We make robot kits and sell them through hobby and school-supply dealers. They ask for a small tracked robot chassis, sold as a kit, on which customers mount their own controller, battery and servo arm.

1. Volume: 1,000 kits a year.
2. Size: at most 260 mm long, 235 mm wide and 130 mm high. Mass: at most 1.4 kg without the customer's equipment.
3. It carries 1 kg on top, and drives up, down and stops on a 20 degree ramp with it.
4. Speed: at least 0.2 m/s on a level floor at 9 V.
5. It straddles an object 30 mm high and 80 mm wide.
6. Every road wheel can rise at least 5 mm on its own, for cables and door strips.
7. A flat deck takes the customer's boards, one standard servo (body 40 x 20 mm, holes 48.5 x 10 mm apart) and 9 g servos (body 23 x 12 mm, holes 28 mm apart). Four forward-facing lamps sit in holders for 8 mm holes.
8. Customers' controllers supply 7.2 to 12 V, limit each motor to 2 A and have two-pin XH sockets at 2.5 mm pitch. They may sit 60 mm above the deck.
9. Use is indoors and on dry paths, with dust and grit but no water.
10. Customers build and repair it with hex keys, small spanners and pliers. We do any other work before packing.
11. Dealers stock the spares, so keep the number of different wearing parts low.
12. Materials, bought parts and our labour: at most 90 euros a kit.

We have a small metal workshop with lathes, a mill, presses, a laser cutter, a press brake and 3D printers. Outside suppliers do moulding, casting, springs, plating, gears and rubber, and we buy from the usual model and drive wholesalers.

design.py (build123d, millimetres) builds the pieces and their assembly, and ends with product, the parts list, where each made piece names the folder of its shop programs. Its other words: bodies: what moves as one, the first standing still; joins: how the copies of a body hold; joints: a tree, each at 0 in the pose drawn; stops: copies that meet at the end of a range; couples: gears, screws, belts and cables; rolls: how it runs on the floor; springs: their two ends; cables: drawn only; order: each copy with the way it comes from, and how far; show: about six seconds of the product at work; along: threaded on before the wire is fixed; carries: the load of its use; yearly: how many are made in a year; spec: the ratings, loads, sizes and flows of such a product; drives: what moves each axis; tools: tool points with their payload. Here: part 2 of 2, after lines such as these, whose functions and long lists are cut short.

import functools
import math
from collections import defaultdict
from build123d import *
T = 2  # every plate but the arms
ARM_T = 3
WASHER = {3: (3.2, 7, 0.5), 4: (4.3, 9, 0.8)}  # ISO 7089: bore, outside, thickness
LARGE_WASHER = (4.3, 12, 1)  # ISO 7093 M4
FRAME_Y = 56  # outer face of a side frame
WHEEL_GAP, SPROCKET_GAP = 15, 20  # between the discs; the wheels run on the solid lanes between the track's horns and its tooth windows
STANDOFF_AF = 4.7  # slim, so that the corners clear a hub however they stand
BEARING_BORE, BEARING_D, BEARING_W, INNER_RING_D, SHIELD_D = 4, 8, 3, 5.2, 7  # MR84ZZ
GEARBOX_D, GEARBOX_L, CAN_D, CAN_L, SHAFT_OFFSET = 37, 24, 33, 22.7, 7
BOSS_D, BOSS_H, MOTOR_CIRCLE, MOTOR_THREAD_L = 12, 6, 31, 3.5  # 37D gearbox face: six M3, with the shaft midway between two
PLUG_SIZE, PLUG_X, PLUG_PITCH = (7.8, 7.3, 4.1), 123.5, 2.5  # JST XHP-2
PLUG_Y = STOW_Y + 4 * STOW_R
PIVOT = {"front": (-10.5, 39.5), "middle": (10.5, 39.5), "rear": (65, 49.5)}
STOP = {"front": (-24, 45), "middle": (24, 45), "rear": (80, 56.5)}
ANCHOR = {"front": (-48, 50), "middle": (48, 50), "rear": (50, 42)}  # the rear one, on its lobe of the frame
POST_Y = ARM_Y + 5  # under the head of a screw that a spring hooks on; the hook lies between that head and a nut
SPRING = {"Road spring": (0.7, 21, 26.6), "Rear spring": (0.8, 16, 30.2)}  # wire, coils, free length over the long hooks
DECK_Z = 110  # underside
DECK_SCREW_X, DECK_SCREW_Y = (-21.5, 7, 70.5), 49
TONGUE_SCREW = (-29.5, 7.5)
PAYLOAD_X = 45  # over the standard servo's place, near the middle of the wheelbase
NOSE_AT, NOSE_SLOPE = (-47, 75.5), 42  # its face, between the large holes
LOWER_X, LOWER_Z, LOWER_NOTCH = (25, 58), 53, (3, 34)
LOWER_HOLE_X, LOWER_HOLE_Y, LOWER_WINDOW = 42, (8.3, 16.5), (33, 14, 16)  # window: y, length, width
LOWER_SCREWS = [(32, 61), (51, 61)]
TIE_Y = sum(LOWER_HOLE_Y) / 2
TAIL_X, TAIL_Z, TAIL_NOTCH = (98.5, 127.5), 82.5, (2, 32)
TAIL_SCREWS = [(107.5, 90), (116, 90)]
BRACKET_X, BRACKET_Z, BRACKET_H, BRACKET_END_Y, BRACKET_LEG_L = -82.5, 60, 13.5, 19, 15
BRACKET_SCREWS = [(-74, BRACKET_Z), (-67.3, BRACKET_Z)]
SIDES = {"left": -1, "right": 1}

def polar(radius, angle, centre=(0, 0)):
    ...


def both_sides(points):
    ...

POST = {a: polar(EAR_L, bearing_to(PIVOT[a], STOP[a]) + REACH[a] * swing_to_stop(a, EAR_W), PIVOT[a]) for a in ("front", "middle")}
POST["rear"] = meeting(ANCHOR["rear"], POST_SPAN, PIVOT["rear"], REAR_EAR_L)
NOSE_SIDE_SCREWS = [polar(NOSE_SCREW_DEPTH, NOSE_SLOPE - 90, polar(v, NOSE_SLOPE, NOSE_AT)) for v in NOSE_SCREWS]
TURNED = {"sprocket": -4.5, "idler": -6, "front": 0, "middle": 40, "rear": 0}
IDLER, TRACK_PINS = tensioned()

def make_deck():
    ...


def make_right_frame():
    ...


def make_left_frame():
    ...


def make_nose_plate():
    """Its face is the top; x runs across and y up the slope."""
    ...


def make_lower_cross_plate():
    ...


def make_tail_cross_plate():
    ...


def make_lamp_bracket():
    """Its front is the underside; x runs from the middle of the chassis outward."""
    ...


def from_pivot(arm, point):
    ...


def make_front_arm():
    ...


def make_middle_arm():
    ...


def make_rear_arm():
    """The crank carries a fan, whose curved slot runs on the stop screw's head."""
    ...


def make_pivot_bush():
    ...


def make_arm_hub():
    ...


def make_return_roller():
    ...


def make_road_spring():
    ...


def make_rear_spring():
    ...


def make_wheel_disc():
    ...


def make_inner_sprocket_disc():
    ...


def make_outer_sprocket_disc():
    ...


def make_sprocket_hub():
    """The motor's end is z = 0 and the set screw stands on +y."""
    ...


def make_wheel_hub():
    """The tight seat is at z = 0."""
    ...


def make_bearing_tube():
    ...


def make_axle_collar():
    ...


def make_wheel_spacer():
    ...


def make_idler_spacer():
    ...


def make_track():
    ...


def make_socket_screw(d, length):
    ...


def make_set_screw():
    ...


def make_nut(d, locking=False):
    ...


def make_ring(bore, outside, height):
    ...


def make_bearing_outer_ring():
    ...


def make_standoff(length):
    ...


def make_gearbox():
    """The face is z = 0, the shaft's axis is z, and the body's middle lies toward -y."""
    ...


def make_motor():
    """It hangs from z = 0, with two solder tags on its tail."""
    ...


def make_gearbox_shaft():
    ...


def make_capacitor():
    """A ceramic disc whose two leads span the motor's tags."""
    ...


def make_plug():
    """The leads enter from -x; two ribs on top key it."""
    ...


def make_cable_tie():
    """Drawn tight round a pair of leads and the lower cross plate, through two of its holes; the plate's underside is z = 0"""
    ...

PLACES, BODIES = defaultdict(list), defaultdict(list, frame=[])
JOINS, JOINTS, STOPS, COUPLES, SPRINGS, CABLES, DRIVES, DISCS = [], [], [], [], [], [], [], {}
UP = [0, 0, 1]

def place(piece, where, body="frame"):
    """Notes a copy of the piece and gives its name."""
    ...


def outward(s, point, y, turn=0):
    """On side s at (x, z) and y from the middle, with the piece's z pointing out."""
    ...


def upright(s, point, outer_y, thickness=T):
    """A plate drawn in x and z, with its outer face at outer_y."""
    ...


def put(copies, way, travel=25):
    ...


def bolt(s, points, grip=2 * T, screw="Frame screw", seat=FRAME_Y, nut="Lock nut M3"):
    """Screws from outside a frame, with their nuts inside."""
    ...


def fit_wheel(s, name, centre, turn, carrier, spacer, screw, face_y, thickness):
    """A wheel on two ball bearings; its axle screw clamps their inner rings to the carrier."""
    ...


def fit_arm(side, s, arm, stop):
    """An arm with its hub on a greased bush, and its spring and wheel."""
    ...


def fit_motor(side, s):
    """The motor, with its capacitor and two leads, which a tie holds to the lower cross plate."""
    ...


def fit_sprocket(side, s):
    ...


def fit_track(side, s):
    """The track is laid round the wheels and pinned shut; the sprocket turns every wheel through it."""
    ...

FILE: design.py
def fit_frame(side, s):
    """A side frame with its motor, stop screws and spring anchors, built aside; and its stops."""
    out = [0, s, 0]
    steps = [{"put": [place(f"{side.capitalize()} frame", upright(s, (0, 0), FRAME_Y))]}, *fit_motor(side, s),
             put([place("Washer M3", outward(s, p, FRAME_Y)) for p in STOP.values()], out)]
    stops = bolt(s, STOP.values(), T, "Stop screw", FRAME_Y + WASHER[3][2])
    anchors = ANCHOR.values()
    steps += [*stops, put([place("Nut", outward(s, p, FRAME_Y)) for p in anchors], out), *bolt(s, anchors, T, "Anchor screw", POST_Y, "Nut")]
    return {"group": f"{side} side", "steps": steps}, dict(zip(STOP, stops[0]["put"]))


def fit_all():
    """Places every copy, in the order of assembly."""
    lower = place("Lower cross plate", Pos(0, 0, LOWER_Z))
    nose = Plane((NOSE_AT[0], 0, NOSE_AT[1]), (0, -1, 0), Vector(0, 0, 1).rotate(Axis.Y, -NOSE_SLOPE)).offset(-T)
    order, stops = [{"put": [lower]}], {}
    for side, s in SIDES.items():
        group, stops[side] = fit_frame(side, s)
        order += [group, put(f"@{side} side", [0, s, 0], 50), *bolt(s, LOWER_SCREWS)]
    tail = place("Tail cross plate", Pos(0, 0, TAIL_Z))
    order += [put(tail, [1, 0, 0], 50), put(place("Nose plate", nose.location), list(nose.z_dir), 30)]
    for side, s in SIDES.items():
        bracket = place("Lamp bracket", Plane((BRACKET_X, 0, BRACKET_Z), (0, s, 0), (1, 0, 0)).location)
        order += [*bolt(s, TAIL_SCREWS), *bolt(s, NOSE_SIDE_SCREWS), put(bracket, [-1, 0, 0])]
        screws, nuts = bolt(s, BRACKET_SCREWS)
        order += [put(nuts["put"], [0, 0, -1]), screws]
        plug, tie = place("Motor plug", Pos(PLUG_X, s * PLUG_Y, TAIL_Z + T)), place("Cable tie", Pos(LOWER_HOLE_X, s * TIE_Y, LOWER_Z))
        JOINS.extend([[plug, tail, "rests"], [tie, lower, "tie"]])  # the plug lies at the open tail until the buyer plugs it in
        order += [put(plug, UP), {"put": [tie], "in_place": "tied"}]
    top, edges, slots = DECK_Z + T, both_sides((x, DECK_SCREW_Y) for x in DECK_SCREW_X), both_sides([TONGUE_SCREW])
    seats = [(*p, top) for p in edges] + [(*p, top + WASHER[3][2]) for p in slots]
    order += [put(place("Deck", Pos(0, 0, DECK_Z)), UP), put([place("Washer M3", Pos(*p, top)) for p in slots], UP),
              *[put(place("Lock nut M3", Pos(x, y, DECK_Z - T) * Rot(180, 0, 0)), [-1, 0, 0] if x < 0 else [0, 0, -1], 15) for x, y in edges + slots],
              put([place("Deck screw", Pos(seat)) for seat in seats], UP, 12)]
    for side, s in SIDES.items():
        arms, wheels = zip(*(fit_arm(side, s, arm, stops[side][arm]) for arm in PIVOT))
        order += [step for steps in (*arms, *wheels) for step in steps]
        order += [*fit_wheel(s, f"{side} idler", IDLER, TURNED["idler"], "frame", "Idler spacer", "Idler screw", FRAME_Y, T), *fit_sprocket(side, s)]
    return order + [fit_track(side, s) for side, s in SIDES.items()]


ORDER = fit_all()


def copies(name, piece):
    return [where * piece for where in PLACES[name]]


if __name__ == "__main__":
    assembly = Compound(children=[
        *copies("Deck", make_deck()),  # Deck
        *copies("Left frame", make_left_frame()),  # Left frame
        *copies("Right frame", make_right_frame()),  # Right frame
        *copies("Nose plate", make_nose_plate()),  # Nose plate
        *copies("Lower cross plate", make_lower_cross_plate()),  # Lower cross plate
        *copies("Tail cross plate", make_tail_cross_plate()),  # Tail cross plate
        *copies("Lamp bracket", make_lamp_bracket()),  # Lamp bracket
        *copies("Front arm", make_front_arm()),  # Front arm
        *copies("Middle arm", make_middle_arm()),  # Middle arm
        *copies("Rear arm", make_rear_arm()),  # Rear arm
        *copies("Pivot bush", make_pivot_bush()),  # Pivot bush
        *copies("Arm hub", make_arm_hub()),  # Arm hub
        *copies("Return roller", make_return_roller()),  # Return roller
        *copies("Road spring", make_road_spring()),  # Road spring
        *copies("Rear spring", make_rear_spring()),  # Rear spring
        *copies("Wheel disc", make_wheel_disc()),  # Wheel disc
        *copies("Wheel hub", make_wheel_hub()),  # Wheel hub
        *copies("Bearing tube", make_bearing_tube()),  # Bearing tube
        *copies("Axle collar", make_axle_collar()),  # Axle collar
        *copies("Wheel spacer", make_wheel_spacer()),  # Wheel spacer
        *copies("Idler spacer", make_idler_spacer()),  # Idler spacer
        *copies("Inner sprocket disc", make_inner_sprocket_disc()),  # Inner sprocket disc
        *copies("Outer sprocket disc", make_outer_sprocket_disc()),  # Outer sprocket disc
        *copies("Sprocket hub", make_sprocket_hub()),  # Sprocket hub
        *copies("Track", make_track()),  # Track
        *copies("Motor", make_motor()),  # Motor
        *copies("Gearbox", make_gearbox()),  # Gearbox
        *copies("Gearbox shaft", make_gearbox_shaft()),  # Gearbox shaft
        *copies("Capacitor", make_capacitor()),  # Capacitor
        *copies("Motor plug", make_plug()),  # Motor plug
        *copies("Cable tie", make_cable_tie()),  # Cable tie
        *copies("Bearing outer ring", make_bearing_outer_ring()),  # Bearing outer ring
        *copies("Bearing inner ring", make_ring(BEARING_BORE, INNER_RING_D, BEARING_W)),  # Bearing inner ring
        *copies("Wheel standoff", make_standoff(WHEEL_GAP)),  # Wheel standoff
        *copies("Sprocket standoff", make_standoff(SPROCKET_GAP)),  # Sprocket standoff
        *copies("Disc screw", make_socket_screw(3, 6)),  # Disc screw
        *copies("Frame screw", make_socket_screw(3, 10)),  # Frame screw
        *copies("Deck screw", make_socket_screw(3, 10)),  # Deck screw
        *copies("Motor screw", make_socket_screw(3, 5)),  # Motor screw
        *copies("Stop screw", make_socket_screw(3, 8)),  # Stop screw
        *copies("Post screw", make_socket_screw(3, 8)),  # Post screw
        *copies("Anchor screw", make_socket_screw(3, 16)),  # Anchor screw
        *copies("Pivot screw", make_socket_screw(4, 25)),  # Pivot screw
        *copies("Axle screw", make_socket_screw(4, 45)),  # Axle screw
        *copies("Idler screw", make_socket_screw(4, 50)),  # Idler screw
        *copies("Hub screw", make_socket_screw(4, 8)),  # Hub screw
        *copies("Set screw", make_set_screw()),  # Set screw
        *copies("Nut", make_nut(3)),  # Nut
        *copies("Lock nut M3", make_nut(3, locking=True)),  # Lock nut M3
        *copies("Lock nut M4", make_nut(4, locking=True)),  # Lock nut M4
        *copies("Washer M3", make_ring(*WASHER[3])),  # Washer M3
        *copies("Washer M4", make_ring(*WASHER[4])),  # Washer M4
        *copies("Pivot washer", make_ring(*LARGE_WASHER)),  # Pivot washer
    ])


def made(name, material, finish, **more):
    return {name: {"folder": name.lower().replace(" ", "_"), "material": material, "finish": finish, **more}}


def tapped(d, start, end):
    return {"male": False, "d": d, "pitch": {3: 0.5, 4: 0.7}[d], "from": list(start), "to": list(end)}


def lifted(arm, angle):
    return {f"{side} {arm} arm": angle for side in SIDES}


SHEET, ALLOY, BRASS = ("aluminium 5052-H32", "aluminium"), ("aluminium 6061-T6", "aluminium"), ("brass C360", "brass")
STAINLESS, ACETAL = ("stainless steel 303", "stainless steel"), ("acetal (POM)", "light grey plastic")
MOTOR = "gear motor JGB37-520, 37 mm, spur gearbox 90:1, short 520 can, 9 V (7.2 to 12 V), 110 rpm, 0.3 N m, 0.9 N m and 2 A at stall"
BEARING = "ball bearing MR84ZZ 4 x 8 x 3"
PIECES = {}
for name in ("Deck", "Left frame", "Right frame", "Nose plate", "Lower cross plate", "Tail cross plate", "Lamp bracket",
             "Wheel disc", "Inner sprocket disc", "Outer sprocket disc"):
    PIECES |= made(name, *SHEET)
for arm in PIVOT:
    PIECES |= made(f"{arm.capitalize()} arm", *ALLOY, threads=[tapped(3, (*from_pivot(arm, POST[arm]), 0), (*from_pivot(arm, POST[arm]), ARM_T))])
for name in ("Wheel hub", "Wheel spacer", "Idler spacer", "Sprocket hub"):
    PIECES |= made(name, *ALLOY)
for name in ("Pivot bush", "Bearing tube", "Axle collar"):
    PIECES |= made(name, *BRASS)
PIECES |= made("Arm hub", *STAINLESS) | made("Return roller", *ACETAL)
for name in SPRING:
    PIECES |= made(name, "spring steel", "steel")
# Disc, motor, hub and set screws take medium thread locker; every other screw has a lock nut or a jam nut. Pivot bushes take lithium grease, NLGI 2.
for name, size in {"Disc screw": "M3x6", "Frame screw": "M3x10", "Motor screw": "M3x5", "Stop screw": "M3x8", "Post screw": "M3x8",
                   "Anchor screw": "M3x16", "Pivot screw": "M4x25"}.items():
    PIECES[name] = {"bought": f"ISO4762 {size}", "finish": "blackened steel"}
for name, size in {"Deck screw": "M3x10", "Axle screw": "M4x45", "Idler screw": "M4x50", "Hub screw": "M4x8"}.items():
    PIECES[name] = {"bought": f"ISO4762 {size}", "finish": "steel"}
for name, length in {"Wheel standoff": WHEEL_GAP, "Sprocket standoff": SPROCKET_GAP}.items():
    PIECES[name] = {"bought": f"hexagon standoff M3 x {length}, female-female, {STANDOFF_AF} across flats, brass", "material": "brass", "finish": "brass",
                    "grams": round(0.116 * length, 1), "threads": [tapped(3, (0, 0, 0), (0, 0, length))]}
PIECES |= {
    "Track": {"bought": "plastic track chain for 1/16 models, 43 wide, 52 links of 9.3 pitch on steel pins", "material": "acetal (POM)", "finish": "black plastic", "grams": 95},
    "Set screw": {"bought": "ISO4026 M4x5"},
    "Nut": {"bought": "ISO4032 M3"},
    "Lock nut M3": {"bought": "ISO10511 M3"},
    "Lock nut M4": {"bought": "ISO10511 M4"},
    "Washer M3": {"bought": "ISO7089 M3"},
    "Washer M4": {"bought": "ISO7089 M4"},
    "Pivot washer": {"bought": "large or penny washer ISO7093 M4, 12 x 1, zinc steel", "material": "mild steel", "finish": "zinc steel", "grams": 0.77},
    "Bearing outer ring": {"bought": BEARING, "material": "steel", "finish": "steel", "grams": 0.4},
    "Bearing inner ring": {"bought": BEARING, "material": "steel", "finish": "steel", "grams": 0.2},
    "Motor": {"bought": MOTOR, "material": "steel", "finish": "zinc steel", "grams": 61},
    "Gearbox": {"bought": MOTOR, "material": "steel", "finish": "blackened steel", "grams": 92,
                "threads": [tapped(3, (*p, 0), (*p, -MOTOR_THREAD_L)) for p in (polar(MOTOR_CIRCLE / 2, 60 * k, (0, -SHAFT_OFFSET)) for k in range(6))]},
    "Gearbox shaft": {"bought": MOTOR, "material": "steel", "finish": "steel", "grams": 7},
    "Capacitor": {"bought": "ceramic capacitor 100 nF 50 V, tinned copper leads", "material": "copper", "finish": "#c8862e plastic", "grams": 0.2},
    "Motor plug": {"bought": "JST XHP-2 keyed plug, 2 pins, 3 A", "material": "PA6", "finish": "white plastic", "grams": 0.3},
    "Cable tie": {"bought": "nylon cable tie, 2.5 wide, threaded through a plate and cut flush", "material": "pa66", "finish": "black plastic", "grams": 0.1},
}

product = {
    "name": "Tracked aluminium robot chassis",
    "yearly": 1000,
    "pieces": PIECES,
    "bodies": BODIES,
    "joins": JOINS,
    "joints": JOINTS,
    "stops": STOPS,
    "couples": COUPLES,
    "rolls": {"along": [-1, 0, 0], "wheels": [[f"{side} sprocket", DISCS[f"{side} sprocket"][1]] for side in SIDES]},
    "springs": SPRINGS,
    "drives": DRIVES,
    "tools": [{"on": "Deck-1", "at": [PAYLOAD_X, 0, DECK_Z + T], "payload_kg": 1}],
    "carries": [{"on": ["Deck-1"], "newtons": 10}],
    # The kit has no controller: its cables end at two keyed 3 A plugs for the XH sockets of the buyer's driver board.
    # Each pair has 145 free beyond its tie, and reaches 70 above the deck through the port or 85 through the servo opening.
    # One rail, 9 V (7.2 to 12 V), 4 A with both motors stalled (5.4 A at 12 V), comes from the buyer's battery through a 5 A fuse,
    # a main switch that cuts both drives, and a two-channel H-bridge that limits each to 2 A.
    # Channel 1: Motor plug-1, a red and a black 22 AWG lead, the tags of Motor-1; 0.7 A at rated torque.
    # Channel 2: Motor plug-2, the same leads, Motor-2. 100 nF lies across each motor. No brake, encoder or sensor.
    "cables": CABLES,
    "order": ORDER,
    "show": [
        {"move": {"roll": 35, **lifted("front", 25)}, "seconds": 0.6, "steady": True},
        {"move": {"roll": 105, **lifted("front", 0), **lifted("middle", 18)}, "seconds": 0.9, "steady": True},
        {"move": {"roll": 135, **lifted("middle", 0)}, "seconds": 0.4, "steady": True},
        {"move": {"roll": 160, **lifted("rear", 4)}, "seconds": 0.3, "steady": True},
        {"move": {"roll": 190, **lifted("rear", 0)}, "seconds": 0.4, "steady": True},
        {"move": {"roll": 390}, "seconds": 1.3},
        {"move": {"roll": 0}, "seconds": 2.2}],
    "spec": {"size": [234, 212, 115], "grams": 1100, "volts": 9,
             "loads": [{"joint": f"{side} sprocket", "newton_metres": 0.9} for side in SIDES]},
}
